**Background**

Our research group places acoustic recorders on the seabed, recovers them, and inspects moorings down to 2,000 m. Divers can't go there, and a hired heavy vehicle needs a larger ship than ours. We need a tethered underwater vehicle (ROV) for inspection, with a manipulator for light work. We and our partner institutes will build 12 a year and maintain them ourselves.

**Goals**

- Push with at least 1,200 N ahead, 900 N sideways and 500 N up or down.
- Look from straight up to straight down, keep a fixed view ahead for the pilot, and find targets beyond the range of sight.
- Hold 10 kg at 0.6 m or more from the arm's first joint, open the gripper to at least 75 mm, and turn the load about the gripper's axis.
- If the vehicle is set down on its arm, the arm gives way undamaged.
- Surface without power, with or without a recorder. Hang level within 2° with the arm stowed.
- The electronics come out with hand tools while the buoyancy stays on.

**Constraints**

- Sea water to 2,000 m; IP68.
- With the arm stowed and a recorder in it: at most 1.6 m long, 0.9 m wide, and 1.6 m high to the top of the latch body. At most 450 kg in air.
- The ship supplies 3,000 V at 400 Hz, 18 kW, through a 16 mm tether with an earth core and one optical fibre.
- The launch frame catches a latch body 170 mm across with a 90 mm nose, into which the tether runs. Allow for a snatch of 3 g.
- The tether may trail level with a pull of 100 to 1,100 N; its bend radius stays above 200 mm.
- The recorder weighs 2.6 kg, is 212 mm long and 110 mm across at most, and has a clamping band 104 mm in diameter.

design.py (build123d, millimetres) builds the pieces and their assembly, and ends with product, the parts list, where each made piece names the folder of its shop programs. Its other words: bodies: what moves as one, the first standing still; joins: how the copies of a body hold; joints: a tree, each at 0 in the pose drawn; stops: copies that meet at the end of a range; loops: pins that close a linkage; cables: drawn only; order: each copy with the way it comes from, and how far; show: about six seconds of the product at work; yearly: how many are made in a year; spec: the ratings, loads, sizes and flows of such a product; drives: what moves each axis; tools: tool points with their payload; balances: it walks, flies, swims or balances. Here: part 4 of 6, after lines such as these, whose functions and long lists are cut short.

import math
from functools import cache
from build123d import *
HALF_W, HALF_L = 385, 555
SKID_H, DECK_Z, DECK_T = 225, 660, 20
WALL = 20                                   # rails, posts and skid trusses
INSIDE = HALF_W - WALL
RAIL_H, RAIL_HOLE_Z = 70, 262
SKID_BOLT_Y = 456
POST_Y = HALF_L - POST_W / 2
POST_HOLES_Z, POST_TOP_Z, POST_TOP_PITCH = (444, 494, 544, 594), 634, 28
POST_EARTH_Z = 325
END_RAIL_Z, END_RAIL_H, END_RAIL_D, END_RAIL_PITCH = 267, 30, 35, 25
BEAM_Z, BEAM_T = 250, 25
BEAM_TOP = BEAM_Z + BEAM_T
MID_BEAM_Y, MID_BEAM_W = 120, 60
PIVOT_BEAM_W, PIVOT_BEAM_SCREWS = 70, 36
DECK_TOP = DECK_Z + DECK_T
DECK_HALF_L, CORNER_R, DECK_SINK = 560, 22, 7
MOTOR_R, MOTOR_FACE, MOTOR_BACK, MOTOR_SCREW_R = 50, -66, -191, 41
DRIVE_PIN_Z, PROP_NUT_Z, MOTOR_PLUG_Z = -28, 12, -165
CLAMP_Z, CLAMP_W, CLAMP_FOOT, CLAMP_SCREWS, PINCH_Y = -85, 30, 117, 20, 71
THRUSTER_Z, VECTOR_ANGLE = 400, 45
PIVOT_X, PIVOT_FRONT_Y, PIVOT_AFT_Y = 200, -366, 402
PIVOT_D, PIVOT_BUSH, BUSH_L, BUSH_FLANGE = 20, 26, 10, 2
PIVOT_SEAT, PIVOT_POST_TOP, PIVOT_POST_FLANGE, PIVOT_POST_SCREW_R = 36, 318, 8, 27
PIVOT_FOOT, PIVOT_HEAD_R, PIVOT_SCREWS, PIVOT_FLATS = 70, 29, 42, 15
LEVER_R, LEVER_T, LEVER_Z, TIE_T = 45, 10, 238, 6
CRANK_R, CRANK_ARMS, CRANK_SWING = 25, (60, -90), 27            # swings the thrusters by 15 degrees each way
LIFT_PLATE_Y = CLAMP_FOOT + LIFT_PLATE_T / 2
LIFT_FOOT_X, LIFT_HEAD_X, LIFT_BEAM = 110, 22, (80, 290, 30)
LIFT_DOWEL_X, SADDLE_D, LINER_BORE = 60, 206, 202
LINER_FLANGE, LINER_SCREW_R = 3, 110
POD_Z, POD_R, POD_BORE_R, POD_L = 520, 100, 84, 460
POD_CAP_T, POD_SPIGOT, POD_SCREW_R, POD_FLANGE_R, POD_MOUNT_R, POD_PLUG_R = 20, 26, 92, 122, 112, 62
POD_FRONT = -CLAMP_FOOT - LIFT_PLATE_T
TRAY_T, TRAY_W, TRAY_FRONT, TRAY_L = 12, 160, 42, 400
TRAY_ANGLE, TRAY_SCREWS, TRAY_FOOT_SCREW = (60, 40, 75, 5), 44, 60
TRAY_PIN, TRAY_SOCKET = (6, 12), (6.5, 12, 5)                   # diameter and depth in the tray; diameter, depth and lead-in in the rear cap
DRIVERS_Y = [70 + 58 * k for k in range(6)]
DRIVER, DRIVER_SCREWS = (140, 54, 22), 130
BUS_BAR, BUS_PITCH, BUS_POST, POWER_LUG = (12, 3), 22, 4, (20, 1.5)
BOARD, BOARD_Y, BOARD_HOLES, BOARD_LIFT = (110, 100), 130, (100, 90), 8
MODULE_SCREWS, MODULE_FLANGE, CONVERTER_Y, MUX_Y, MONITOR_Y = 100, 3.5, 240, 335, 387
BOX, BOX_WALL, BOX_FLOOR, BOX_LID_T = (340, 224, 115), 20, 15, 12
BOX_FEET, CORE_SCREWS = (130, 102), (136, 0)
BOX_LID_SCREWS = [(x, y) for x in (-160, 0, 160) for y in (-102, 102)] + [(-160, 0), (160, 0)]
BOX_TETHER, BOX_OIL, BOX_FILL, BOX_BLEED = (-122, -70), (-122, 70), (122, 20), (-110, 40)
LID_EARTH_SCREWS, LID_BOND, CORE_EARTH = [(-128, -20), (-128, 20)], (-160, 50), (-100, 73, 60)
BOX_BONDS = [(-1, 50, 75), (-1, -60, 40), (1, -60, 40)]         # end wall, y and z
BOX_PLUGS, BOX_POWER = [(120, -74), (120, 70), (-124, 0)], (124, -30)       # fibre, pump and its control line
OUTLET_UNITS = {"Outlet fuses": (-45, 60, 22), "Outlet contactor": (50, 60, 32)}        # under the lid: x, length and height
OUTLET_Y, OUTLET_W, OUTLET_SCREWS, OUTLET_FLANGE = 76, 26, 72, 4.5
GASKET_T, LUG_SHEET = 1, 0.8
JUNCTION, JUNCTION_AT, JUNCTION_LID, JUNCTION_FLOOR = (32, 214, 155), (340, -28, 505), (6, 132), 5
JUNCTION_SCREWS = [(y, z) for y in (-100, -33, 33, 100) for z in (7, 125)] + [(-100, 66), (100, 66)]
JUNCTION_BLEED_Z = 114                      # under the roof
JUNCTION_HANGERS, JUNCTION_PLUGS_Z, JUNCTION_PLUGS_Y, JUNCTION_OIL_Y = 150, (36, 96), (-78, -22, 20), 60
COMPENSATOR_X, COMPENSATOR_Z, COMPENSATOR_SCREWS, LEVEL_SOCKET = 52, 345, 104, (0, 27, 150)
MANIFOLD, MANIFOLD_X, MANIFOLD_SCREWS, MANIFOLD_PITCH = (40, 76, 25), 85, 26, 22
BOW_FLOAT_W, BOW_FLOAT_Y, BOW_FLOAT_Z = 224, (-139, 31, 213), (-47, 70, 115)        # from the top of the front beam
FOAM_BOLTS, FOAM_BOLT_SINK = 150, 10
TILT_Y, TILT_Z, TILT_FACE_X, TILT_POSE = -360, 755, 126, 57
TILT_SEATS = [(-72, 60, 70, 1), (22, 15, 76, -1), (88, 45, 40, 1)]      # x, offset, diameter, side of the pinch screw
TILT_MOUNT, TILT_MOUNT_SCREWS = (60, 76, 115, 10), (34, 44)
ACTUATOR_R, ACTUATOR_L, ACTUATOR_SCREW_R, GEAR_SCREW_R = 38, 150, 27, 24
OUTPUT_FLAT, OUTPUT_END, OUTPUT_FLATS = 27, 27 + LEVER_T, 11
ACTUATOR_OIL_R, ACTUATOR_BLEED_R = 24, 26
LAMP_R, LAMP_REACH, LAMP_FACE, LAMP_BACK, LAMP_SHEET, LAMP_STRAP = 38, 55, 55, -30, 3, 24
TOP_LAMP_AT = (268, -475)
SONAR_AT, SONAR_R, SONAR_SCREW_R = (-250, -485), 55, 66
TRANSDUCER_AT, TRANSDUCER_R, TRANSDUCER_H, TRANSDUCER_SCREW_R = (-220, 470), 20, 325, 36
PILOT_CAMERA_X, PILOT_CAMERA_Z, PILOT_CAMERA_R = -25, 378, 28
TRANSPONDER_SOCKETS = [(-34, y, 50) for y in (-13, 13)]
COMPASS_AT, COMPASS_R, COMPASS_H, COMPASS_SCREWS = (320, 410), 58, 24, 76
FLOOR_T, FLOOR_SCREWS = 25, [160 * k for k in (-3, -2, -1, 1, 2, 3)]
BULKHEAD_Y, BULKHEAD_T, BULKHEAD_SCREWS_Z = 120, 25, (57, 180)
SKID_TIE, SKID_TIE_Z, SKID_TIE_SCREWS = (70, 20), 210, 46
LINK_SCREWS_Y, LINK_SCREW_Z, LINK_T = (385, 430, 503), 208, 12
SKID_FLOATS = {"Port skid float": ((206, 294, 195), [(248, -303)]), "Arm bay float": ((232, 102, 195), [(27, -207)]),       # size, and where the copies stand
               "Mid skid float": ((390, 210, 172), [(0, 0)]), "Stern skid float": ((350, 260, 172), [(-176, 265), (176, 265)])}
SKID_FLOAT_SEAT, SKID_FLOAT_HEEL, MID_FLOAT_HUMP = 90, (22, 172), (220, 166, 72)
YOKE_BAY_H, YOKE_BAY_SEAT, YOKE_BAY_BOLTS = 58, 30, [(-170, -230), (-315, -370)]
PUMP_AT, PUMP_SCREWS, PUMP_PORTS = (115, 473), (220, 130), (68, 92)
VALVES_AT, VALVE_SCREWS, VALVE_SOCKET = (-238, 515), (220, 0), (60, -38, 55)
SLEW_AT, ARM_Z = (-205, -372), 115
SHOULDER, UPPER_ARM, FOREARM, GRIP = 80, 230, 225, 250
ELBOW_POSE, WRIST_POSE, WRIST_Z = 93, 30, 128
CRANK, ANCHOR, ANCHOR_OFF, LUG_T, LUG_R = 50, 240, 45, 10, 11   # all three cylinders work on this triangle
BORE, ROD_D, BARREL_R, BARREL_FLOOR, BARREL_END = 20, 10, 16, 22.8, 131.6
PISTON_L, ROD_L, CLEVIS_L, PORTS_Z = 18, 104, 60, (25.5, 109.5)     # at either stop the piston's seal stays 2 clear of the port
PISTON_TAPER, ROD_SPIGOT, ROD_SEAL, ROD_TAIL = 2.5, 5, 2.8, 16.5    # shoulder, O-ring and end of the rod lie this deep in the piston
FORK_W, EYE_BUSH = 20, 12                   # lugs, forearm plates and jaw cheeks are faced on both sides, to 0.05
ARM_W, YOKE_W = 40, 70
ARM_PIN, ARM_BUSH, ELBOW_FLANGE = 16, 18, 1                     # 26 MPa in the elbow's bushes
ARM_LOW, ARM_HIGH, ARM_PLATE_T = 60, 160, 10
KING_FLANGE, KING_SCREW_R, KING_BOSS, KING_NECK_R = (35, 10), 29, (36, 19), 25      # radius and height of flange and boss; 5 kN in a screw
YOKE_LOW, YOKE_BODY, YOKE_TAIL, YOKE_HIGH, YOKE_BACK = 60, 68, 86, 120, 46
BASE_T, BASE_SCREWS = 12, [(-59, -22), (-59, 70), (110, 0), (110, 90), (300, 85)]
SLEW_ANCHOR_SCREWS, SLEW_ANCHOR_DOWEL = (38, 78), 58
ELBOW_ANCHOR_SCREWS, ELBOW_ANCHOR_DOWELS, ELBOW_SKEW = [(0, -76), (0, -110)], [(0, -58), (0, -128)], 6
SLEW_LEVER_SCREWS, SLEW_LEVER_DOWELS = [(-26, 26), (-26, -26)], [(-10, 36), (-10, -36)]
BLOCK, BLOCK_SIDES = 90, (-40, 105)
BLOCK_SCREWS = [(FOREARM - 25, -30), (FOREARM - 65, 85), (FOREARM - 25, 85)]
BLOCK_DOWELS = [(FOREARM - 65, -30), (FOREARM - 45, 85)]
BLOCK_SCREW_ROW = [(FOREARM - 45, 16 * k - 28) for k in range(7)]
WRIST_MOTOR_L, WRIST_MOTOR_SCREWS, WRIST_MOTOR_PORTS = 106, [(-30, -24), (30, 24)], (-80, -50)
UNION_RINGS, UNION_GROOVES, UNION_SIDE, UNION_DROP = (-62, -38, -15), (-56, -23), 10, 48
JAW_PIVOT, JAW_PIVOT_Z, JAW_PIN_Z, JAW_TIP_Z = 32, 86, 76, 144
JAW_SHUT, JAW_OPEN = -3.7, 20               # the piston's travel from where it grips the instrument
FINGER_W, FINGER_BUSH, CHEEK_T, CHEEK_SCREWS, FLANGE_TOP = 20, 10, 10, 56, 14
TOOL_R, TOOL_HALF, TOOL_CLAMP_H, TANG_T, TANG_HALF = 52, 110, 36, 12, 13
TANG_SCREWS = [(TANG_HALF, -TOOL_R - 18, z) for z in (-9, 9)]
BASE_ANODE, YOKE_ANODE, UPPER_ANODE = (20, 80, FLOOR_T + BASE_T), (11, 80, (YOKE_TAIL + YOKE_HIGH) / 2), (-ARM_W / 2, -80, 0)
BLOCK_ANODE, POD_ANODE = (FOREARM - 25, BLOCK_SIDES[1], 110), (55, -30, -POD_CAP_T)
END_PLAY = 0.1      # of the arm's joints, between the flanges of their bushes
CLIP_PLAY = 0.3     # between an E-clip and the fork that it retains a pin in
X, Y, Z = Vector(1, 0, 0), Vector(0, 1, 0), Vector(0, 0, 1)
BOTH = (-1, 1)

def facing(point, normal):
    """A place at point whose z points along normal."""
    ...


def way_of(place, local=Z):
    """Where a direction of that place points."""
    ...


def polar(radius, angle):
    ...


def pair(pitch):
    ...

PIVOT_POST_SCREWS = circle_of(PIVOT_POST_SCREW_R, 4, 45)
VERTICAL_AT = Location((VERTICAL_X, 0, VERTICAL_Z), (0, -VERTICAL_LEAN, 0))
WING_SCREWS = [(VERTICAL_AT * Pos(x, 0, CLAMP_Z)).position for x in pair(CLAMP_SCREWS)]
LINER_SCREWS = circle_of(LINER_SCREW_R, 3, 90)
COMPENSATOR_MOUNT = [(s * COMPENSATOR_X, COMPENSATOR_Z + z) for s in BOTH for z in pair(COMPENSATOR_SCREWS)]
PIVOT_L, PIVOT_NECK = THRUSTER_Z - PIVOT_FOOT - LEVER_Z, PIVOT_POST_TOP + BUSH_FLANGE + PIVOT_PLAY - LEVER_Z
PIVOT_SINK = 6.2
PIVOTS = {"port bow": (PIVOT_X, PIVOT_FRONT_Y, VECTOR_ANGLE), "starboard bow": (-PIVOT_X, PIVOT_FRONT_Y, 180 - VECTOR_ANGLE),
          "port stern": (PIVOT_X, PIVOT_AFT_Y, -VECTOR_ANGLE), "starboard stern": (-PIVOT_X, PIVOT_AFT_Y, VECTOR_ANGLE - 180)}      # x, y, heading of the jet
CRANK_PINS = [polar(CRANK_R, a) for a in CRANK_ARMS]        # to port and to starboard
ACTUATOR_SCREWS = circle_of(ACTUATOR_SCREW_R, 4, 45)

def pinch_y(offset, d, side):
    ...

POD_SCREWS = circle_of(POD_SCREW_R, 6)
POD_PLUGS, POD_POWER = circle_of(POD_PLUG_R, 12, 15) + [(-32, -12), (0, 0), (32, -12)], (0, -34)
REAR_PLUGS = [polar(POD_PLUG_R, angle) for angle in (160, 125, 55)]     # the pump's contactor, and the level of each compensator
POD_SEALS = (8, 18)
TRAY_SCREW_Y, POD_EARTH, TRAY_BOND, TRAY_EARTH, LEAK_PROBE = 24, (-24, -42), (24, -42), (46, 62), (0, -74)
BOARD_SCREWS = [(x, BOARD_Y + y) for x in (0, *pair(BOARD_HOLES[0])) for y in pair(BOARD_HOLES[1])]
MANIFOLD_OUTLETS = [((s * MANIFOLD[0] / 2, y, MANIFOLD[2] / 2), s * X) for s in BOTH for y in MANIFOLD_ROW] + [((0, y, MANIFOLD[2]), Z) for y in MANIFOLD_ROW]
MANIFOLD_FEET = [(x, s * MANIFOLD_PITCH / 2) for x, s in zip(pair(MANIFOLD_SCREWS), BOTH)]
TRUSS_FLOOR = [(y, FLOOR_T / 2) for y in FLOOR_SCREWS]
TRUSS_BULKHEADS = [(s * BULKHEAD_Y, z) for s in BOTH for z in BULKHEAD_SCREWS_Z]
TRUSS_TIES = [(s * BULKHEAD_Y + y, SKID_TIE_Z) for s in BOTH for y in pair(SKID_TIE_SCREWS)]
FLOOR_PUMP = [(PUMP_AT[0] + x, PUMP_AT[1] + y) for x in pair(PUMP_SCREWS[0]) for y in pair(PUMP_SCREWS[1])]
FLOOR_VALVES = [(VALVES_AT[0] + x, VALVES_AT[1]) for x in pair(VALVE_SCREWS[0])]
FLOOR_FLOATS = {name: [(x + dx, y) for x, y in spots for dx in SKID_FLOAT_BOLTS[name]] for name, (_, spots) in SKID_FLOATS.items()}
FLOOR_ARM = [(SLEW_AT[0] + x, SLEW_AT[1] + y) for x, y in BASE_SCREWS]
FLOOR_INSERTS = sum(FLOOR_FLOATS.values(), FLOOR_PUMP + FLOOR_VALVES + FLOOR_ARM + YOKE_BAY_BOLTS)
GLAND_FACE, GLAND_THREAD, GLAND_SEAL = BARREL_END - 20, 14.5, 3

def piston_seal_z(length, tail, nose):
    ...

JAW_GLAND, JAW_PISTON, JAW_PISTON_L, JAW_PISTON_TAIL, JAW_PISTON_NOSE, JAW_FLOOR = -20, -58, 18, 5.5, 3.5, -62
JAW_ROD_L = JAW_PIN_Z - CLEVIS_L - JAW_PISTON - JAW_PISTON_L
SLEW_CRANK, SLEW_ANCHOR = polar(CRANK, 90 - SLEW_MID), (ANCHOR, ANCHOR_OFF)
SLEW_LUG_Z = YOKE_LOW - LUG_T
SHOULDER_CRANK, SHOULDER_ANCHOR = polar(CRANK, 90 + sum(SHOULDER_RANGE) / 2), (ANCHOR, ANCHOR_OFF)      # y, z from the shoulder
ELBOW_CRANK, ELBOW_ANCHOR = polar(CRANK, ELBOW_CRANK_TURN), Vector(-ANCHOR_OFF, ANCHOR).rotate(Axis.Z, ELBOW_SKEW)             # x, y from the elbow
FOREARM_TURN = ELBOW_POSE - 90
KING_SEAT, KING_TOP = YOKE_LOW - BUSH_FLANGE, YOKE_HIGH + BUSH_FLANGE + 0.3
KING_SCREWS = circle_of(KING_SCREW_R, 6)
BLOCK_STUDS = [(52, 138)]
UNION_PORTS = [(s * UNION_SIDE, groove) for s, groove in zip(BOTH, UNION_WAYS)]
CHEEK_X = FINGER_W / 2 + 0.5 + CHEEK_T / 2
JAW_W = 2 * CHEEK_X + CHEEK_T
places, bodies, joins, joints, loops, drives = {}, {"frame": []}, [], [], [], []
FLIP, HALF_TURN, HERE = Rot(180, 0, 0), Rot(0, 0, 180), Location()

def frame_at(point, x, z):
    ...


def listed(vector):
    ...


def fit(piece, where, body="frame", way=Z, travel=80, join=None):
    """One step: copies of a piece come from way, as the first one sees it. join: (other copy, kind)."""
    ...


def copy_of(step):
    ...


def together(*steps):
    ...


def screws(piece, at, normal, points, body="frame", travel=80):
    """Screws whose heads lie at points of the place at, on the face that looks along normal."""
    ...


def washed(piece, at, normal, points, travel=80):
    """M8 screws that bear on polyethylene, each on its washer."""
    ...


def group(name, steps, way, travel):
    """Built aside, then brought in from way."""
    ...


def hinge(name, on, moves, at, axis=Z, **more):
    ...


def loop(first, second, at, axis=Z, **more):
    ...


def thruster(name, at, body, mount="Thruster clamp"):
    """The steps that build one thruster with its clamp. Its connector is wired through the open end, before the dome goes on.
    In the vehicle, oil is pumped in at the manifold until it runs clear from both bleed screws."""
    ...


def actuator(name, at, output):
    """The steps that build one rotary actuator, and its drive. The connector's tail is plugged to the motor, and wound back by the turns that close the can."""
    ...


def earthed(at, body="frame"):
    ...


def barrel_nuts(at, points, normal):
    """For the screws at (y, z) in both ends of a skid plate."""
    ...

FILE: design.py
def on_floor(name):
    """The steps that bolt a foam block into the skid."""
    seats = [(x, y, FLOOR_T + SKID_FLOAT_SEAT) for x, y in FLOOR_FLOATS[name]]
    return [fit(name, [Pos(x, y, FLOOR_T) for x, y in SKID_FLOATS[name][1]], travel=270), screws("Wide washer M8", HERE, Z, seats, travel=120), screws("Cap screw M8x110", Pos(0, 0, 2), Z, seats, travel=230)]


def under_deck(name, where, height, bolt, points):
    """The steps that bolt foam blocks under the deck."""
    return [fit(name, where, way=-Z, travel=20), *washed(bolt, HERE, Z, [(x, y, DECK_TOP - FOAM_BOLT_SINK) for x, y in points], 170),
            *[screws(piece, HERE, -Z, [(x, y, DECK_Z - height - below) for x, y in points], travel=15) for piece, below in (("Wide washer M8", 0), ("Lock nut M8", 2))]]


def piston_set(name, piston, rod, gland_at, eye, fixed, moving):
    """Rod, clevis, gland and piston go into a bore as one; piston is (piece, length, tail, nose), and rod (piece, length). The gland goes on over the small thread, which spares its seal."""
    shoulder = eye * Pos(0, 0, -CLEVIS_L - rod[1])
    gland, plunger = fit("Gland", gland_at, fixed), fit(piston[0], shoulder * Pos(0, 0, -piston[1]), moving, -Z)
    seals = [fit("O-ring 17x1.5", gland_at * Pos(0, 0, GLAND_SEAL), fixed, -Z), fit("O-ring 10x2", gland_at * Pos(0, 0, 15), fixed), fit("Wiper", gland_at * Pos(0, 0, 22), fixed, join=(copy_of(gland), "press"))]
    return copy_of(plunger), group(name + " piston", [
        fit(rod[0], shoulder, moving), fit("Thin nut M10", eye * Pos(0, 0, -CLEVIS_L - 5), moving), fit("Clevis", eye, moving), *group(name + " gland", [gland, *seals], way_of(eye, -Z), 140),
        fit("O-ring 7.5x1.5", shoulder * Pos(0, 0, -ROD_SEAL), moving, -Z), plunger, fit("O-ring 16x2", shoulder * Pos(0, 0, piston_seal_z(*piston[1:]) - piston[1]), moving, -Z)], way_of(eye), 130)


def cylinder(name, anchor, crank, normal, on, moves, hoses=-Z, **more):
    """The cylinder between two pins that turns the joint name: the steps that build it, and those that pin it. Its fittings swivel toward hoses."""
    along = (crank - anchor).normalized()
    at, length = frame_at(anchor, normal.cross(along), along), (crank - anchor).length
    eye, barrel_body, rod_body = at * Pos(0, 0, length), name + " barrel", name + " rod"
    barrel = fit("Barrel", at, barrel_body)
    plunger, inside = piston_set(name, ("Piston", PISTON_L, PISTON_TAPER, PISTON_TAPER), ("Piston rod", ROD_L), at * Pos(0, 0, GLAND_FACE), eye, barrel_body, rod_body)
    hinge(barrel_body, on, barrel_body, at, Y)
    joints.append({"name": name + " cylinder", "type": "slide", "on": barrel_body, "moves": rod_body, "at": listed((at * Pos(0, 0, GLAND_FACE)).position), "axis": listed(along),
                   "range": [round(stop - length, 2) for stop in CYLINDER_LENGTHS], **more})
    loop(rod_body, moves, eye, Y)
    drives.append({"joint": name + " cylinder", "by": [copy_of(barrel), plunger], **CYLINDER_FORCE, "speed": 18, "brake": True})
    cylinder_places[name], cylinder_ports[name] = at, [at * frame_at((0, BARREL_R, z), hoses, Y) for z in PORTS_Z]
    return ([barrel, *inside, fit("Hose fitting", cylinder_ports[name], barrel_body)],
            [pinned("Fork", pin * frame_at((0, FORK_W / 2, 0), X, Y), FORK_W, body) for pin, body in ((at, barrel_body), (eye, rod_body))])


def pinned(name, head, grip, body):
    """A headed pin goes in, and its E-clip goes on from the side."""
    return [fit(name + " pin", head, body, travel=grip + 8), fit(name + " clip", head * Pos(0, 0, -grip - CLIP_PLAY) * FLIP, body, -X, 16)]


def eye_bush(lug, at, body):
    """at is the middle of the eye, with z along the pin."""
    return fit("Eye bush", at * Pos(0, 0, -LUG_T / 2), body, travel=14, join=(copy_of(lug), "press"))


def dowels(points, body, seat):
    """They locate a plate, and carry the cylinder's force past its screws; points are places on its outer face."""
    return fit("Dowel 8x20", [at * Pos(0, 0, -20) for at in points], body, travel=30, join=(copy_of(seat), "press"))


cylinder_places, cylinder_ports = {}, {}

CYLINDER_LENGTHS = [math.dist((ANCHOR, ANCHOR_OFF), polar(CRANK, 90 + turn)) for turn in (-45, 45)]     # pin to pin, at the ends of a joint's 90 degrees
CYLINDER_FORCE = {"rated": 3300, "peak": 4400}
# Each valve meters its oil: 0.34 l/min is a cylinder's 18 mm/s, and 0.19 the jaw's 10 mm/s; the wrist's gives up to 2 l/min, of which 30 rpm take 0.96 and the motor's slip about 0.6
# The wrist's 25 N m, and 12 for its rotary seals while the jaw grips, ask 97 bar at an efficiency of 0.75. That friction holds 10 kg at 100 off the axis; more than that creeps round
# A relief of 160 bar on each service port lets the arm give way, at 5000 N in a cylinder, when the vehicle pushes it into something
MOTOR_PLUG = frame_at((0, MOTOR_R - 1, MOTOR_PLUG_Z), -Z, Y)
ACTUATOR_PLUG, ACTUATOR_OIL = frame_at((0, 0, -ACTUATOR_L), -Y, -Z), frame_at((ACTUATOR_OIL_R, 0, -ACTUATOR_L), -Y, -Z)
SIDES = [HERE, HALF_TURN]

# The skid
floor = fit("Skid floor", HERE)
skid = [*group("floor", [floor, fit("Floor insert", [facing((x, y, 0), -Z) for x, y in FLOOR_INSERTS], travel=30, join=(copy_of(floor), "press"))], Z, 30), barrel_nuts(HERE, TRUSS_FLOOR, Z)]
for s in BOTH:
    skid += [fit("Bulkhead", Pos(0, s * BULKHEAD_Y, 0), travel=200), barrel_nuts(Pos(0, s * BULKHEAD_Y, 0), [(0, z) for z in BULKHEAD_SCREWS_Z], s * Y)]
for side in SIDES:
    skid += [fit("Truss", side * Pos(INSIDE, 0, 0), way=X), *washed("Button screw M8x50", side, X, [(HALF_W, y, z) for y, z in TRUSS_FLOOR + TRUSS_BULKHEADS])]
    for turn, s in ((HERE, 1), (HALF_TURN, -1)):
        skid += [fit("Skid link", side * Pos(INSIDE - LINK_T / 2, s * SKID_BOLT_Y, 0) * turn), *washed("Button screw M8x30", side, X, [(HALF_W, s * y, LINK_SCREW_Z) for y in LINK_SCREWS_Y])]
PUMP, VALVES = Pos(*PUMP_AT, FLOOR_T), Pos(*VALVES_AT, FLOOR_T)
PUMP_PLUG, VALVE_PLUG = PUMP * frame_at((-200, 0, 80), Z, -X), VALVES * frame_at(VALVE_SOCKET, X + Z, -Y)
PUMP_OUTLETS = [PUMP * frame_at((215, 0, z), (0, y, 1), X) for y, z in zip((1, 0), PUMP_PORTS)]
YOKE_BAY_SEATS = [(x, y, FLOOR_T + YOKE_BAY_SEAT) for x, y in YOKE_BAY_BOLTS]
skid += [*group("pump", [fit("Pump unit", PUMP), fit("Elbow connector", PUMP_PLUG), fit("Hose fitting", PUMP_OUTLETS)], Y, 180), screws("Cap screw M8x30", HERE, Z, [(x, y, FLOOR_T + 10) for x, y in FLOOR_PUMP]),
         *group("valves", [fit("Valve pack", VALVES), fit("Elbow connector", VALVE_PLUG)], Y, 130), screws("Cap screw M8x30", HERE, Z, [(x, y, FLOOR_T + 10) for x, y in FLOOR_VALVES]),
         *on_floor("Mid skid float"), *on_floor("Stern skid float"),
         fit("Yoke bay float", Pos(0, 0, FLOOR_T)), screws("Wide washer M8", HERE, Z, YOKE_BAY_SEATS), screws("Cap screw M8x50", Pos(0, 0, 2), Z, YOKE_BAY_SEATS)]

# The arm
SLEW = Pos(*SLEW_AT, 0)
UPPER = SLEW * Pos(0, -SHOULDER, ARM_Z)
ELBOW = SLEW * Pos(0, -SHOULDER - UPPER_ARM, 0)
FORE = ELBOW * Rot(0, 0, FOREARM_TURN)
BLOCK_FACE = FORE * frame_at((FOREARM, 0, WRIST_Z), Y, X)
WRIST, WRIST_MOTOR = BLOCK_FACE * Rot(0, 0, -WRIST_POSE), BLOCK_FACE * Pos(0, 0, -BLOCK)
TOOL = WRIST * frame_at((0, 0, GRIP), -X, Y)
point_of = lambda place, *local: (place * Pos(*local)).position
slew_z, elbow_z = SLEW_LUG_Z + LUG_T / 2, ARM_HIGH + LUG_T / 2
# Each of these three turns through 90 degrees, from stop to stop of its cylinder: SLEW_RANGE, SHOULDER_RANGE, ELBOW_RANGE
hinge("slew", "frame", "yoke", SLEW * Pos(0, 0, 85))
hinge("shoulder", "yoke", "upper arm", UPPER, -X)
hinge("elbow", "upper arm", "forearm", ELBOW * Pos(0, 0, ARM_Z))
hinge("wrist", "forearm", "hand", WRIST * Pos(0, 0, -38))
UNFOLDED = {"elbow cylinder": -66}
slew_ram, slew_pins = cylinder("slew", point_of(SLEW, *SLEW_ANCHOR, slew_z), point_of(SLEW, *SLEW_CRANK, slew_z), Z, "frame", "yoke", X + Z, after=UNFOLDED)
shoulder_ram, shoulder_pins = cylinder("shoulder", point_of(UPPER, 0, *SHOULDER_ANCHOR), point_of(UPPER, 0, *SHOULDER_CRANK), X, "yoke", "upper arm", -X, after=UNFOLDED)
elbow_ram, elbow_pins = cylinder("elbow", point_of(ELBOW, ELBOW_ANCHOR.X, ELBOW_ANCHOR.Y, elbow_z), point_of(ELBOW, *ELBOW_CRANK, elbow_z), Z, "upper arm", "forearm")

spindle = fit("Wrist spindle", WRIST, "hand")
jaw_piston, jaw_ram = piston_set("jaw", ("Jaw piston", JAW_PISTON_L, JAW_PISTON_TAIL, JAW_PISTON_NOSE), ("Jaw rod", JAW_ROD_L), WRIST * Pos(0, 0, JAW_GLAND), WRIST * Pos(0, 0, JAW_PIN_Z) * Rot(0, 0, 90), "hand", "jaw rod")
joints.append({"name": "jaw", "type": "slide", "on": "hand", "moves": "jaw rod", "at": listed(point_of(WRIST, 0, 0, JAW_GLAND)), "axis": listed(way_of(WRIST)), "range": [JAW_SHUT, JAW_OPEN]})
drives.append({"joint": "jaw", "by": [copy_of(spindle), jaw_piston], **CYLINDER_FORCE, "speed": 10, "brake": True})
fingers, cheeks = [], fit("Jaw cheek", [WRIST * Pos(s * CHEEK_X, 0, 0) for s in BOTH], "hand", travel=150)
for name, side in zip(("upper finger", "lower finger"), SIDES):
    pivot = WRIST * side * Pos(0, JAW_PIVOT, JAW_PIVOT_Z)
    finger = fit("Finger", pivot, name)
    fingers += group(name, [finger, fit("Finger bush", pivot * facing((-FINGER_W / 2, 0, 0), X), name, travel=25, join=(copy_of(finger), "press"))], way_of(pivot, Y), 80)
    hinge(name, "hand", name, pivot, X)
    loops.append({"between": [name, "jaw rod"], "type": "slot", "at": listed(point_of(WRIST, 0, 0, JAW_PIN_Z)), "axis": listed(way_of(WRIST, X)),
                  "along": listed(way_of(pivot, Vector(0, -JAW_PIVOT, JAW_PIN_Z - JAW_PIVOT_Z).normalized()))})
hand = [spindle, *[fit("Rotary seal", WRIST * Pos(0, 0, z), "hand", -Z) for z in UNION_RINGS[::-1]], *jaw_ram, *fingers,
        fit("Dowel 10x20", WRIST * facing((-10, 0, JAW_PIN_Z), X), "jaw rod"), cheeks,
        screws("Cap screw M5x16", WRIST, -Z, [(x, y, BUSH_FLANGE + 6) for x in pair(2 * CHEEK_X) for y in pair(CHEEK_SCREWS)], "hand"),
        *[step for s in BOTH for step in pinned("Finger", WRIST * frame_at((JAW_W / 2, s * JAW_PIVOT, JAW_PIVOT_Z), -s * Y, X), JAW_W, "hand")]]

block, top_plate = fit("Wrist block", FORE, "forearm"), fit("Forearm plate", FORE * Pos(0, 0, ARM_HIGH), "forearm")
wrist_motor = together(fit("Wrist motor", WRIST_MOTOR, "forearm", -Z), fit("Wrist motor shaft", WRIST_MOTOR * Rot(0, 0, -WRIST_POSE), "hand"))
drives.append({"joint": "wrist", "by": wrist_motor["put"], "rated": 25, "peak": 35, "speed": 180, "brake": False})
WRIST_PORTS = [FORE * frame_at((FOREARM - BLOCK, y, WRIST_Z - UNION_DROP), (0, y, 0), -X) for y, _ in UNION_PORTS] + [WRIST_MOTOR * frame_at((-30, 0, z), (0, -dip, -1), -X) for z, dip in zip(WRIST_MOTOR_PORTS, (0, 1))]
forearm = [block, fit("Wrist bush", BLOCK_FACE, "forearm", join=(copy_of(block), "press")), fit("Wrist bush", WRIST_MOTOR * Pos(0, 0, 14) * FLIP, "forearm", join=(copy_of(block), "press")),
           *group("hand", hand, way_of(WRIST), 110), fit("Spindle ring", WRIST * Pos(0, 0, 14 - BLOCK - BUSH_FLANGE - 1.85), "hand", -Z, 30),
           screws("Oil plug", FORE, -Z, [(FOREARM + groove, y, ARM_LOW) for y, groove in UNION_PORTS], "forearm"),
           fit("Hose fitting", WRIST_PORTS[:2], "forearm"), wrist_motor, screws("Cap screw M6x20", WRIST_MOTOR, -Z, [(x, y, -10) for x, y in WRIST_MOTOR_SCREWS], "forearm", 30),
           fit("Hose fitting", WRIST_PORTS[2:], "forearm"), screws("Button screw M8x12", FORE, X, [(FOREARM, y, z) for y, z in BLOCK_STUDS], "forearm", 20),
           screws("Stud anode", FORE, Y, [BLOCK_ANODE], "forearm", 20), top_plate, eye_bush(top_plate, ELBOW * Pos(*ELBOW_CRANK, elbow_z), "forearm"),
           dowels([FORE * Pos(x, y, ARM_HIGH + ARM_PLATE_T) for x, y in BLOCK_DOWELS], "forearm", block), screws("Button screw M8x25", FORE, Z, [(x, y, ARM_HIGH + ARM_PLATE_T) for x, y in BLOCK_SCREWS], "forearm"),
           fit("Forearm plate", FORE * Pos(0, 0, ARM_LOW - ARM_PLATE_T), "forearm", -Z), dowels([FORE * Pos(x, y, ARM_LOW - ARM_PLATE_T) * FLIP for x, y in BLOCK_DOWELS], "forearm", block),
           screws("Button screw M8x25", FORE, -Z, [(x, y, ARM_LOW - ARM_PLATE_T) for x, y in BLOCK_SCREWS], "forearm"),
           *[screws("Button screw M5x16", FORE, normal, [(x, y, z) for x, y in BLOCK_SCREW_ROW], "forearm") for normal, z in ((Z, ARM_HIGH + ARM_PLATE_T), (-Z, ARM_LOW - ARM_PLATE_T))]]

upper, elbow_anchor = fit("Upper arm", UPPER, "upper arm"), fit("Elbow anchor", UPPER * Pos(0, 0, ARM_HIGH - ARM_Z), "upper arm")
upper_bushes = [*[("Shoulder bush", UPPER * facing((s * ARM_W / 2, 0, 0), s * X)) for s in BOTH],
                ("Arm bush", ELBOW * Pos(0, 0, ARM_HIGH - ELBOW_FLANGE)), ("Arm bush", ELBOW * Pos(0, 0, ARM_LOW + ELBOW_FLANGE + END_PLAY) * FLIP)]
upper_arm = [upper, *[fit(bush, at, "upper arm", join=(copy_of(upper), "press")) for bush, at in upper_bushes], eye_bush(upper, UPPER * facing((0, *SHOULDER_CRANK), X), "upper arm"),
             screws("Stud anode", UPPER, -X, [UPPER_ANODE], "upper arm", 20), *group("forearm", forearm, way_of(FORE, X), 90),
             fit("Elbow pin", ELBOW * Pos(0, 0, ARM_HIGH + ARM_PLATE_T), "forearm", travel=150), fit("Lock nut M12", ELBOW * Pos(0, 0, ARM_LOW - ARM_PLATE_T) * FLIP, "forearm"),
             elbow_anchor, screws("Button screw M8x25", UPPER, Z, [(x, y, ARM_HIGH - ARM_Z + LUG_T) for x, y in ELBOW_ANCHOR_SCREWS], "upper arm"),
             dowels([UPPER * Pos(x, y, ARM_HIGH - ARM_Z + LUG_T) for x, y in ELBOW_ANCHOR_DOWELS], "upper arm", upper), eye_bush(elbow_anchor, ELBOW * Pos(ELBOW_ANCHOR.X, ELBOW_ANCHOR.Y, elbow_z), "upper arm"),
             *group("elbow cylinder", elbow_ram, -X, 80), *elbow_pins[0], *elbow_pins[1]]

ANCHOR_AT = SLEW * Pos(*SLEW_ANCHOR, SLEW_LUG_Z)
base, yoke, lever, slew_anchor = fit("Arm base", SLEW), fit("Yoke", SLEW, "yoke"), fit("Slew lever", SLEW * Pos(0, 0, SLEW_LUG_Z), "yoke"), fit("Slew anchor", ANCHOR_AT, way=X)
turret = [lever, eye_bush(lever, SLEW * Pos(*SLEW_CRANK, slew_z), "yoke"), *group("slew cylinder", slew_ram, way_of(cylinder_places["slew"], -Z), 60), *slew_pins[1],
          yoke, screws("Button screw M8x25", SLEW, -Z, [(x, y, SLEW_LUG_Z) for x, y in SLEW_LEVER_SCREWS], "yoke"), dowels([SLEW * Pos(x, y, SLEW_LUG_Z) * FLIP for x, y in SLEW_LEVER_DOWELS], "yoke", yoke),
          *[fit("King bush", SLEW * at, "yoke", join=(copy_of(yoke), "press")) for at in (Pos(0, 0, YOKE_HIGH), Pos(0, 0, YOKE_LOW) * FLIP)],
          eye_bush(yoke, UPPER * facing((0, *SHOULDER_ANCHOR), X), "yoke"), screws("Stud anode", SLEW, X, [YOKE_ANODE], "yoke", 20)]
arm = [base, fit("Kingpin", SLEW, way=-Z, travel=110), screws("Cap screw M6x25", SLEW, -Z, [(x, y, FLOOR_T - KING_FLANGE[1]) for x, y in KING_SCREWS]),
       screws("Stud anode", SLEW, Z, [BASE_ANODE], travel=20), *group("yoke", turret, Z, 90),
       fit("Wide washer M16", SLEW * Pos(0, 0, KING_TOP), travel=30), screws("Hexagon bolt M16x25", SLEW, Z, [(0, 0, KING_TOP + 3)], travel=30),
       *group("slew anchor", [slew_anchor, eye_bush(slew_anchor, ANCHOR_AT * Pos(0, 0, LUG_T / 2), "frame")], X, 60),
       screws("Cap screw M8x30", ANCHOR_AT, Z, [(x, 0, LUG_T) for x in SLEW_ANCHOR_SCREWS]), dowels([ANCHOR_AT * Pos(SLEW_ANCHOR_DOWEL, 0, LUG_T)], "frame", base), *slew_pins[0],
       *group("upper arm", upper_arm, -Y, 80), fit("Shoulder pin", UPPER * facing((YOKE_W / 2, 0, 0), X), "yoke", travel=110), fit("Lock nut M16", UPPER * facing((-YOKE_W / 2, 0, 0), -X), "yoke", travel=30),
       *group("shoulder cylinder", shoulder_ram, Z, 80), *shoulder_pins[0], *shoulder_pins[1]]
instrument = fit("Instrument", TOOL, "instrument")
tool = [instrument, fit("Tool clamp", TOOL, "instrument", travel=140, join=(copy_of(instrument), "clamp")), screws("Cap screw M6x20", TOOL, Y, [(-TOOL_R - 16, 12, 0)], "instrument"),
        screws("Button screw M5x16", TOOL, X, TANG_SCREWS, "instrument"), *[fit("Instrument cap", TOOL * turn * Pos(0, 0, TOOL_HALF), "instrument") for turn in (HERE, FLIP)]]
skid += [*group("arm", arm, Z, 270), screws("Cap screw M8x35", HERE, Z, [(x, y, FLOOR_T + BASE_T) for x, y in FLOOR_ARM]), *on_floor("Port skid float"), *on_floor("Arm bay float"),
         fit("Skid tie", [Pos(0, s * BULKHEAD_Y, SKID_TIE_Z) for s in BOTH]), barrel_nuts(HERE, TRUSS_TIES, Z),
         *[step for side in SIDES for step in washed("Button screw M8x50", side, X, [(HALF_W, y, z) for y, z in TRUSS_TIES])]]

# The frame
BEAMS = [("Front beam", Pos(0, PIVOT_FRONT_Y, BEAM_Z)), ("Mid beam", HALF_TURN * Pos(0, MID_BEAM_Y, BEAM_Z)), ("Mid beam", Pos(0, MID_BEAM_Y, BEAM_Z)), ("Aft beam", Pos(0, PIVOT_AFT_Y, BEAM_Z))]
BEAM_SCREWS = [s * MID_BEAM_Y for s in BOTH] + [y + dy for y in (PIVOT_FRONT_Y, PIVOT_AFT_Y) for dy in pair(PIVOT_BEAM_SCREWS)]
BOW_FLOAT, BOW_FLOAT_SEATS = Pos(0, PIVOT_FRONT_Y, BEAM_TOP), [(x, 0, BOW_FLOAT_Z[1]) for x in pair(FOAM_BOLTS)]
vehicle = [fit("Side rail", Pos(INSIDE, 0, SKID_H)), *[fit(name, at) for name, at in BEAMS], fit("End rail", [Pos(0, s * POST_Y, END_RAIL_Z) for s in BOTH]), fit("Side rail", HALF_TURN * Pos(INSIDE, 0, SKID_H), way=X),
           *[screws("Button screw M10x40", HERE, s * X, [(s * HALF_W, y, RAIL_HOLE_Z) for y in BEAM_SCREWS]) for s in BOTH],
           fit("Bow float", BOW_FLOAT, travel=60), screws("Wide washer M8", BOW_FLOAT, Z, BOW_FLOAT_SEATS), screws("Cap screw M8x90", BOW_FLOAT * Pos(0, 0, 2), Z, BOW_FLOAT_SEATS, travel=100)]

# Transformer box, lift plates, vertical thrusters and pod
BOX_AT = Pos(0, 0, BEAM_TOP)
LID_AT = BOX_AT * Pos(0, 0, BOX[2] + GASKET_T)
LID_PLUGS = [LID_AT * frame_at((x, y, BOX_LID_T), (x, 0, 0), Z) for x, y in BOX_PLUGS]
LID_POWER = LID_AT * frame_at((*BOX_POWER, BOX_LID_T), X, Z)
TETHER_GLAND, LID_OIL = LID_AT * Pos(*BOX_TETHER, BOX_LID_T), LID_AT * frame_at((*BOX_OIL, BOX_LID_T), -X, Z)
LID_EARTHS, LID_LUG = [LID_AT * frame_at((x, y, 0), (0, y, 0), -Z) for x, y in LID_EARTH_SCREWS], LID_AT * frame_at((*LID_BOND, BOX_LID_T), -X - Y, Z)
CORE_LUG = BOX_AT * Pos(0, 0, BOX_FLOOR) * frame_at(CORE_EARTH, -X, Z)
FUSES, CONTACTOR = (LID_AT * frame_at((x, OUTLET_Y, 0), X, -Z) for x, _, _ in OUTLET_UNITS.values())
BOX_LUGS = [BOX_AT * frame_at((s * BOX[0] / 2, y, z), -Y, s * X) for s, y, z in BOX_BONDS]
# The lid is wired while it lies beside the box; oil goes in by the fill valve until it stands in the bleed
lid = [fit("Transformer lid", LID_AT), fit("Tether gland", TETHER_GLAND), fit("Power elbow", LID_POWER), fit("Fibre elbow", LID_PLUGS[0]), fit("Elbow connector", LID_PLUGS[1:]), fit("Hose fitting", LID_OIL),
       *[step for name, at in zip(OUTLET_UNITS, (FUSES, CONTACTOR)) for step in (fit(name, at), screws("Button screw M4x10", at, Z, [(x, 0, OUTLET_FLANGE) for x in pair(OUTLET_SCREWS)]))],
       screws("Fill valve", LID_AT, Z, [(*BOX_FILL, BOX_LID_T)]), screws("Filler screw", LID_AT, Z, [(*BOX_BLEED, BOX_LID_T)]), *[step for at in (*LID_EARTHS, LID_LUG) for step in earthed(at)]]
vehicle += [*group("transformer box", [
    fit("Transformer box", BOX_AT), fit("Transformer", BOX_AT * Pos(0, 0, BOX_FLOOR), travel=120), screws("Cap screw M6x12", BOX_AT, Z, [(s * CORE_SCREWS[0], 0, BOX_FLOOR + 4) for s in BOTH], travel=130),
    *[step for at in (CORE_LUG, *BOX_LUGS) for step in earthed(at)], fit("Transformer gasket", BOX_AT * Pos(0, 0, BOX[2])), *group("transformer lid", lid, Z, 80),
    screws("Cap screw M6x25", LID_AT, Z, [(x, y, BOX_LID_T) for x, y in BOX_LID_SCREWS])], Z, 100),
    screws("Cap screw M8x40", HERE, -Z, [(sx * BOX_FEET[0], sy * BOX_FEET[1], BEAM_Z) for sx in BOTH for sy in BOTH])]
THRUSTERS = {}
for name, side in zip(("port vertical", "starboard vertical"), SIDES):
    THRUSTERS[name] = side * VERTICAL_AT, "frame"
    plate = fit("Lift plate", side * Pos(0, -LIFT_PLATE_Y, 0))
    liner = side * frame_at((0, -CLAMP_FOOT, POD_Z), -X, Y)
    saddle = [plate, fit("Saddle liner", liner, travel=30), screws("Button screw M4x10", liner, Z, [(x, y, LINER_FLANGE) for x, y in LINER_SCREWS]),
              dowels([side * Pos(-LIFT_DOWEL_X, -LIFT_PLATE_Y, BEAM_TOP - 10) * FLIP], "frame", plate)]
    vehicle += [*group(name + " saddle", saddle, Z, 200), screws("Cap screw M12x50", side, -Z, [(s * LIFT_FOOT_X, -LIFT_PLATE_Y, BEAM_Z) for s in BOTH])]
for name, side in zip(list(THRUSTERS), SIDES):
    vehicle += [*group(name, thruster(name, *THRUSTERS[name]), way_of(side, X), 260), screws("Cap screw M8x35", side, -Y, [(p.X, POD_FRONT, p.Z) for p in WING_SCREWS])]

POD = frame_at((0, POD_FRONT, POD_Z), -X, Y)
REAR_CAP = POD * Pos(0, 0, POD_L) * Rot(0, 180, 0)
TRAY = POD * Pos(0, 0, POD_SPIGOT)
SHELF = TRAY * frame_at((0, TRAY_T / 2, 0), -X, Y)
POD_CONNECTORS = [POD * facing((x, y, -POD_CAP_T), -Z) for x, y in POD_PLUGS]
REAR_CONNECTORS = [REAR_CAP * frame_at((x, y, -POD_CAP_T), -Y, -Z) for x, y in REAR_PLUGS]
POD_FEED, PROBE = POD * facing((*POD_POWER, -POD_CAP_T), -Z), TRAY * Pos(*LEAK_PROBE, 0)
CAP_LUGS, TRAY_LUG = [TRAY * frame_at((*point, 0), Y, Z) for point in (POD_EARTH, TRAY_BOND)], TRAY * frame_at((TRAY_EARTH[0], TRAY_T / 2, TRAY_EARTH[1]), -Z, Y)
BUS_Z = -TRAY_T - DRIVER[2] - BUS_POST - BUS_BAR[1]
FEED_LUGS, TAP_LUGS = ([SHELF * frame_at((x, y, BUS_Z), way, -Z) for x in pair(BUS_PITCH)] for y, way in ((DRIVERS_Y[0], -Y), (DRIVERS_Y[-1], Y)))
FIBRE_PORT = 12
front_cap, tray = fit("Pod front cap", POD), fit("Tray", TRAY)
chassis = [tray, fit("Dowel 6x30", TRAY * Pos(0, 0, TRAY_L - TRAY_PIN[1]), travel=30, join=(copy_of(tray), "press")),
           *[fit("Gap pad", TRAY * side, way=X, travel=20, join=(copy_of(tray), "glue")) for side in SIDES], fit("Thruster driver", [SHELF * Pos(0, y, -TRAY_T) for y in DRIVERS_Y], way=-Z),
           screws("Button screw M4x20", SHELF, Z, [(x, y, 0) for x in pair(DRIVER_SCREWS) for y in DRIVERS_Y]),
           fit("Bus bar", [SHELF * Pos(x, 0, BUS_Z) for x in pair(BUS_PITCH)], way=-Z), screws("Button screw M4x10", SHELF, -Z, [(x, y, BUS_Z) for x in pair(BUS_PITCH) for y in DRIVERS_Y[1:-1]]),
           fit("Power lug", FEED_LUGS + TAP_LUGS), fit("Button screw M4x12", [at * Pos(0, 0, POWER_LUG[1]) for at in FEED_LUGS + TAP_LUGS]), *earthed(TRAY_LUG),
           fit("Board pillar", [SHELF * Pos(x, y, 0) for x, y in BOARD_SCREWS]), fit("Control board", SHELF * Pos(0, BOARD_Y, BOARD_LIFT)),
           screws("Button screw M3x6", SHELF, Z, [(x, y, BOARD_LIFT + 1.6) for x, y in BOARD_SCREWS]),
           fit("Converter", SHELF * Pos(0, CONVERTER_Y, 0)), fit("Multiplexer", SHELF * Pos(0, MUX_Y, 0)), fit("Insulation monitor", SHELF * Pos(0, MONITOR_Y, 0)),
           screws("Button screw M4x10", SHELF, Z, [(x, y, MODULE_FLANGE) for x in pair(MODULE_SCREWS) for y in (CONVERTER_Y, MUX_Y, MONITOR_Y)])]
cap_seals = lambda at: [fit("O-ring 163x3", at * Pos(0, 0, z)) for z in POD_SEALS]
cap_screws = lambda at: screws("Cap screw M6x30", at, -Z, [(x, y, -POD_CAP_T) for x, y in POD_SCREWS])
# The connectors go into the bare cap, and the chassis is wired in the open before the tube slides over it
pod = [front_cap, fit("Power connector", POD_FEED), fit("Fibre connector", POD_CONNECTORS[FIBRE_PORT]), fit("Connector", [at for k, at in enumerate(POD_CONNECTORS) if k != FIBRE_PORT]),
       *cap_seals(POD), *earthed(CAP_LUGS[0]), *earthed(CAP_LUGS[1]), fit("Leak probe", PROBE, join=(copy_of(front_cap), "glue")),
       fit("Tray angle", TRAY), screws("Cap screw M6x16", TRAY, Z, [(x, TRAY_SCREW_Y, TRAY_ANGLE[3]) for x in pair(TRAY_SCREWS)]),
       *group("chassis", chassis, Y, 60), screws("Cap screw M6x16", SHELF, Z, [(x, TRAY_FOOT_SCREW, TRAY_ANGLE[3]) for x in pair(TRAY_SCREWS)]),
       fit("Pod tube", POD, travel=POD_L), cap_screws(POD),
       *group("rear cap", [fit("Pod rear cap", REAR_CAP), *cap_seals(REAR_CAP), screws("Depth sensor", REAR_CAP, -Z, [(0, 40, -POD_CAP_T)]), screws("Vacuum plug", REAR_CAP, -Z, [(0, -40, -POD_CAP_T)]),
                           screws("Stud anode", REAR_CAP, -Z, [POD_ANODE]), fit("Elbow connector", REAR_CONNECTORS)], Y, 60),
       cap_screws(REAR_CAP)]
COMPENSATORS = [frame_at((s * COMPENSATOR_X, -POD_FRONT, COMPENSATOR_Z), -X, Y) for s in BOTH]
COMPENSATOR_PORTS = [at * frame_at((0, 0, 170), (-s, 0, 0), Z) for s, at in zip(BOTH, COMPENSATORS)]
LEVEL_PLUGS = [at * frame_at(LEVEL_SOCKET, Y - s * X, Z) for s, at in zip(BOTH, COMPENSATORS)]
MANIFOLD_AT = Pos(MANIFOLD_X, PIVOT_AFT_Y, BEAM_TOP)
MANIFOLD_INLET = MANIFOLD_AT * frame_at((0, MANIFOLD[1] / 2, MANIFOLD[2] / 2), Z, Y)
MANIFOLD_PORTS = [MANIFOLD_AT * frame_at(point, (Z if normal.X else X) - Y, normal) for point, normal in MANIFOLD_OUTLETS]
vehicle += [fit("Compensator", COMPENSATORS), screws("Cap screw M8x25", HERE, Y, [(x, 8 - POD_FRONT, z) for x, z in COMPENSATOR_MOUNT]), fit("Elbow connector", LEVEL_PLUGS), fit("Hose fitting", COMPENSATOR_PORTS),
            *group("manifold", [fit("Manifold", MANIFOLD_AT), screws("Fill valve", MANIFOLD_AT, -Y, [(0, -MANIFOLD[1] / 2, MANIFOLD[2] / 2)])], Z, 40), screws("Cap screw M6x35", MANIFOLD_AT, Z, [(x, y, MANIFOLD[2]) for x, y in MANIFOLD_FEET]),
            *[fit("Hose fitting", at, travel=20) for at in (MANIFOLD_INLET, *MANIFOLD_PORTS)]]

# The level thrusters and their linkage
VECTOR = frame_at((0, PIVOT_AFT_Y, BEAM_TOP), X, -Z)
hinge("vectoring", "frame", "vector crank", VECTOR, -Z, range=[-CRANK_SWING, CRANK_SWING])
vehicle += [*group("vectoring actuator", actuator("vectoring", VECTOR, "vector crank"), Z, 50), screws("Cap screw M6x25", VECTOR, Z, [(x, y, BEAM_T - 9) for x, y in ACTUATOR_SCREWS]),
            fit("Vector crank", Pos(0, PIVOT_AFT_Y, LEVER_Z), "vector crank", -Z), fit("Thick washer M6", Pos(0, PIVOT_AFT_Y, LEVER_Z) * FLIP, "vector crank"),
            screws("Button screw M6x12", HERE, -Z, [(0, PIVOT_AFT_Y, LEVER_Z - 3)], "vector crank")]
for name, (x, y, heading) in PIVOTS.items():
    body, at, foot = name + " thruster", Location((x, y, 0), (0, 0, heading)), Pos(x, y, BEAM_TOP)
    THRUSTERS[name] = at * frame_at((-CLAMP_Z, 0, THRUSTER_Z), Y, X), body
    hinge(name + " pivot", "frame", body, foot)
    post, stem = fit("Pivot post", foot), at * Pos(0, 0, LEVER_Z)
    bushes = [fit("Pivot bush", at * seat, join=(copy_of(post), "press")) for seat in (Pos(0, 0, PIVOT_POST_TOP), Pos(0, 0, BEAM_Z) * FLIP)]
    unit = [*thruster(name, *THRUSTERS[name], "Pivot clamp"), fit("Pivot", stem, body, -Z), screws("Cap screw M6x16", stem, -Z, [(0, v, PIVOT_NECK + PIVOT_SINK) for v in pair(PIVOT_SCREWS)], body)]
    vehicle += [*group(name + " post", [post, *bushes], Z, 40), screws("Button screw M6x20", foot, Z, [(u, v, PIVOT_POST_FLANGE) for u, v in PIVOT_POST_SCREWS]), *group(name, unit, Z, 400),
                fit("Pivot lever", stem * (HALF_TURN if y < 0 else HERE), body, -Z), fit("Thick washer M8", stem * FLIP, body), screws("Button screw M8x16", stem, -Z, [(0, 0, -4)], body)]
TIES = [("Crossed tie", "port cross rod", "vector crank", (CRANK_PINS[0][0], PIVOT_AFT_Y + CRANK_PINS[0][1]), "port stern thruster", (PIVOT_X, PIVOT_AFT_Y - LEVER_R)),
        ("Parallel tie", "starboard cross rod", "vector crank", (CRANK_PINS[1][0], PIVOT_AFT_Y + CRANK_PINS[1][1]), "starboard stern thruster", (-PIVOT_X, PIVOT_AFT_Y - LEVER_R)),
        *[("Long tie", f"{side} long rod", f"{side} stern thruster", (s * (PIVOT_X + LEVER_R), PIVOT_AFT_Y), f"{side} bow thruster", (s * (PIVOT_X - LEVER_R), PIVOT_FRONT_Y)) for side, s in (("port", 1), ("starboard", -1))]]
for piece, name, first, start, second, end in TIES:
    a, b = (Vector(*p, LEVER_Z - TIE_T - 1) for p in (start, end))
    hinge(name, first, name, Pos(a + Z * TIE_T / 2))
    loop(name, second, Pos(b + Z * TIE_T / 2))
    rod = fit(piece, frame_at((a + b) / 2, b - a, Z), name)
    vehicle += [*group(name, [rod, fit("Tie bush", [Pos(a), Pos(b)], name, join=(copy_of(rod), "press"))], -Z, 80), together(*[screws("Tie pin", HERE, -Z, [p - Z], body) for p, body in ((a, first), (b, second))])]


def lamp(at):
    """The steps that put a lamp into its stirrup."""
    return [*group(f"lamp {len(places.get('Lamp', [])) + 1}", lamp_unit(at, "frame"), way_of(at), 90), *[screws("Button screw M6x12", at, s * Y, [(0, s * (LAMP_R + LAMP_SHEET), 0)], travel=20) for s in BOTH]]


def lamp_unit(at, body):
    return [together(fit("Lamp", at, body), fit("Lamp glass", at, body)), fit("Elbow connector", at * LAMP_PLUG, body)]


# Posts, with what they carry
LAMP_PLUG = frame_at((0, 0, LAMP_BACK), -Y, -Z)
LAMPS = [frame_at((s * (INSIDE - LAMP_REACH), -POST_Y, POST_HOLES_Z[0]), s * X, -Y) * Rot(dip, 0, 0) for s, dip in ((1, 12), (-1, 0))] + [frame_at((*TOP_LAMP_AT, DECK_Z - LAMP_REACH), Z, -Y)]

stirrup_nut = lambda at: fit("Lock nut M8", at * facing((LAMP_REACH - LAMP_SHEET, 0, 0), -X), travel=20)
POST_LUGS = [frame_at((s * INSIDE, -POST_Y, POST_EARTH_Z), Y, -s * X) for s in BOTH]
TRANSPONDER = Pos(INSIDE, POST_Y, sum(POST_HOLES_Z[1:3]) / 2)
TRANSPONDER_PLUGS = [TRANSPONDER * frame_at(at, -X, Z) for at in TRANSPONDER_SOCKETS]
for sx, side in zip((1, -1), SIDES):
    for sy in BOTH:
        at = Pos(sx * INSIDE, sy * POST_Y, 0) * side
        post = [fit("Post", at * Pos(0, 0, SKID_H)), fit("Post angle", at * Pos(0, 0, DECK_Z) * Rot(0, 180, 0), way=X), screws("Button screw M8x30", at, X, [(WALL, y, POST_TOP_Z) for y in pair(POST_TOP_PITCH)])]
        if sy < 0:
            post += [fit("Anode", at * Pos(0, 0, sum(POST_HOLES_Z[2:]) / 2), way=-X), screws("Toothed washer M8", at, X, [(WALL, 0, z) for z in POST_HOLES_Z[2:]]),      # its teeth cut through the anodising
                     screws("Button screw M8x35", at, X, [(WALL + 0.8, 0, z) for z in POST_HOLES_Z[2:]]), *earthed(POST_LUGS[sx > 0]),
                     fit("Lamp bracket", LAMPS[sx < 0], way=-X), screws("Button screw M8x35", at, X, [(WALL, 0, POST_HOLES_Z[0])]), stirrup_nut(LAMPS[sx < 0]), *lamp(LAMPS[sx < 0])]
        elif sx > 0:
            post += [fit("Transponder", TRANSPONDER, way=-X), screws("Button screw M8x30", at, X, [(WALL, 0, z) for z in POST_HOLES_Z[1:3]]), fit("Elbow connector", TRANSPONDER_PLUGS, travel=12)]
        vehicle += [*group(f"post {len(places['Post'])}", post, sx * X, 130), screws("Button screw M10x40", at, X, [(WALL, 0, END_RAIL_Z)])]
PILOT = frame_at((PILOT_CAMERA_X, -POST_Y, PILOT_CAMERA_Z), X, -Y)
PILOT_PLUG = PILOT * frame_at((0, 0, -30), -X, -Z)
CAMERA_FOOT = Pos(PILOT_CAMERA_X, -POST_Y, END_RAIL_Z + END_RAIL_H / 2)

# The deck, with tilt unit, junction box, sonar and top lamp
TILT = frame_at((0, TILT_Y, TILT_Z), X, -Y) * Rot(TILT_POSE, 0, 0)
TILT_DRIVE = frame_at((TILT_FACE_X, TILT_Y, TILT_Z), -Y, -X)
TILT_FOOT = Pos(TILT_FACE_X - TILT_MOUNT[3], TILT_Y, DECK_TOP)
ZOOM, TILT_LAMP, MONO = (TILT * Pos(x, y, 0) for x, y, _, _ in TILT_SEATS)
hinge("tilt", "frame", "tilt bracket", TILT_DRIVE, Z, range=[TILT_POSE - 90, TILT_POSE + 90])
bracket = fit("Tilt bracket", TILT, "tilt bracket")
seated = [together(fit("Zoom camera", ZOOM, "tilt bracket", travel=110), fit("Camera hood", ZOOM, "tilt bracket")), *lamp_unit(TILT_LAMP, "tilt bracket"), fit("Mono camera", MONO, "tilt bracket")]
joins += [[copy_of(bracket), copy_of(step), "clamp"] for step in (seated[0], seated[1], seated[3])]
CAMERA_PLUGS = [ZOOM * frame_at((0, 0, -80), -Y, -Z), MONO * frame_at((0, 0, -45), -Y, -Z)]
head = [bracket, *seated, fit("Elbow connector", CAMERA_PLUGS, "tilt bracket"), *[screws("Cap screw M6x20", TILT, X, [(x + 12, pinch_y(y, d, side), 0)], "tilt bracket", 25) for x, y, d, side in TILT_SEATS]]
tilt = [fit("Tilt mount", TILT_FOOT), *group("tilt actuator", actuator("tilt", TILT_DRIVE, "tilt bracket"), X, 60), screws("Button screw M6x16", TILT_DRIVE, Z, [(x, y, TILT_MOUNT[3] - 4) for x, y in ACTUATOR_SCREWS]),
        *group("camera head", head, -X, 40), screws("Set screw M6x8", TILT, -Y, [(TILT_FACE_X - OUTPUT_FLAT - 4, -OUTPUT_FLATS / 2 - 8, 0)], "tilt bracket", 20)]
places["Output shaft"][-1] = places["Gearmotor output"][-1] = frame_at(TILT_DRIVE.position, way_of(TILT, Y), -X)      # the flat lies under the set screw
JUNCTION_BOX, SONAR = Pos(*JUNCTION_AT), Pos(*SONAR_AT, DECK_Z)
JUNCTION_CONNECTORS = [JUNCTION_BOX * facing((JUNCTION[0] / 2 + 2, s * JUNCTION[1] / 2, z), s * Y) for s in BOTH for z in JUNCTION_PLUGS_Z] + [JUNCTION_BOX * facing((JUNCTION[0] / 2 + 2, y, 0), -Z) for y in JUNCTION_PLUGS_Y]
JUNCTION_OIL = JUNCTION_BOX * frame_at((JUNCTION[0] / 2 + 2, JUNCTION_OIL_Y, 0), Y, -Z)
SONAR_PLUG = SONAR * frame_at((0, 0, -105), X, -Z)
TRANSDUCER = Pos(*TRANSDUCER_AT, DECK_Z)
TRANSDUCER_PLUG = TRANSDUCER * frame_at((0, 0, -8), X, -Z)
COMPASS = Pos(*COMPASS_AT, DECK_Z)
COMPASS_PLUG = COMPASS * frame_at((0, 0, -COMPASS_H), -X, -Z)
sunk = DECK_TOP - DECK_SINK
junction = [fit("Junction box", JUNCTION_BOX), *[fit("Connector", row) for row in (JUNCTION_CONNECTORS[:2], JUNCTION_CONNECTORS[2:4], JUNCTION_CONNECTORS[4:])], fit("Hose fitting", JUNCTION_OIL),
            screws("Filler screw", JUNCTION_BOX, Y, [(JUNCTION[0] / 2 + 2, JUNCTION[1] / 2, JUNCTION_BLEED_Z)]),
            fit("Junction gasket", JUNCTION_BOX * Pos(JUNCTION[0], 0, 0), way=X), fit("Junction lid", JUNCTION_BOX * Pos(JUNCTION[0] + GASKET_T, 0, 0), way=X),
            screws("Button screw M4x16", JUNCTION_BOX, X, [(JUNCTION[0] + GASKET_T + JUNCTION_LID[0], y, z) for y, z in JUNCTION_SCREWS])]
plate = fit("Deck", Pos(0, 0, DECK_Z))
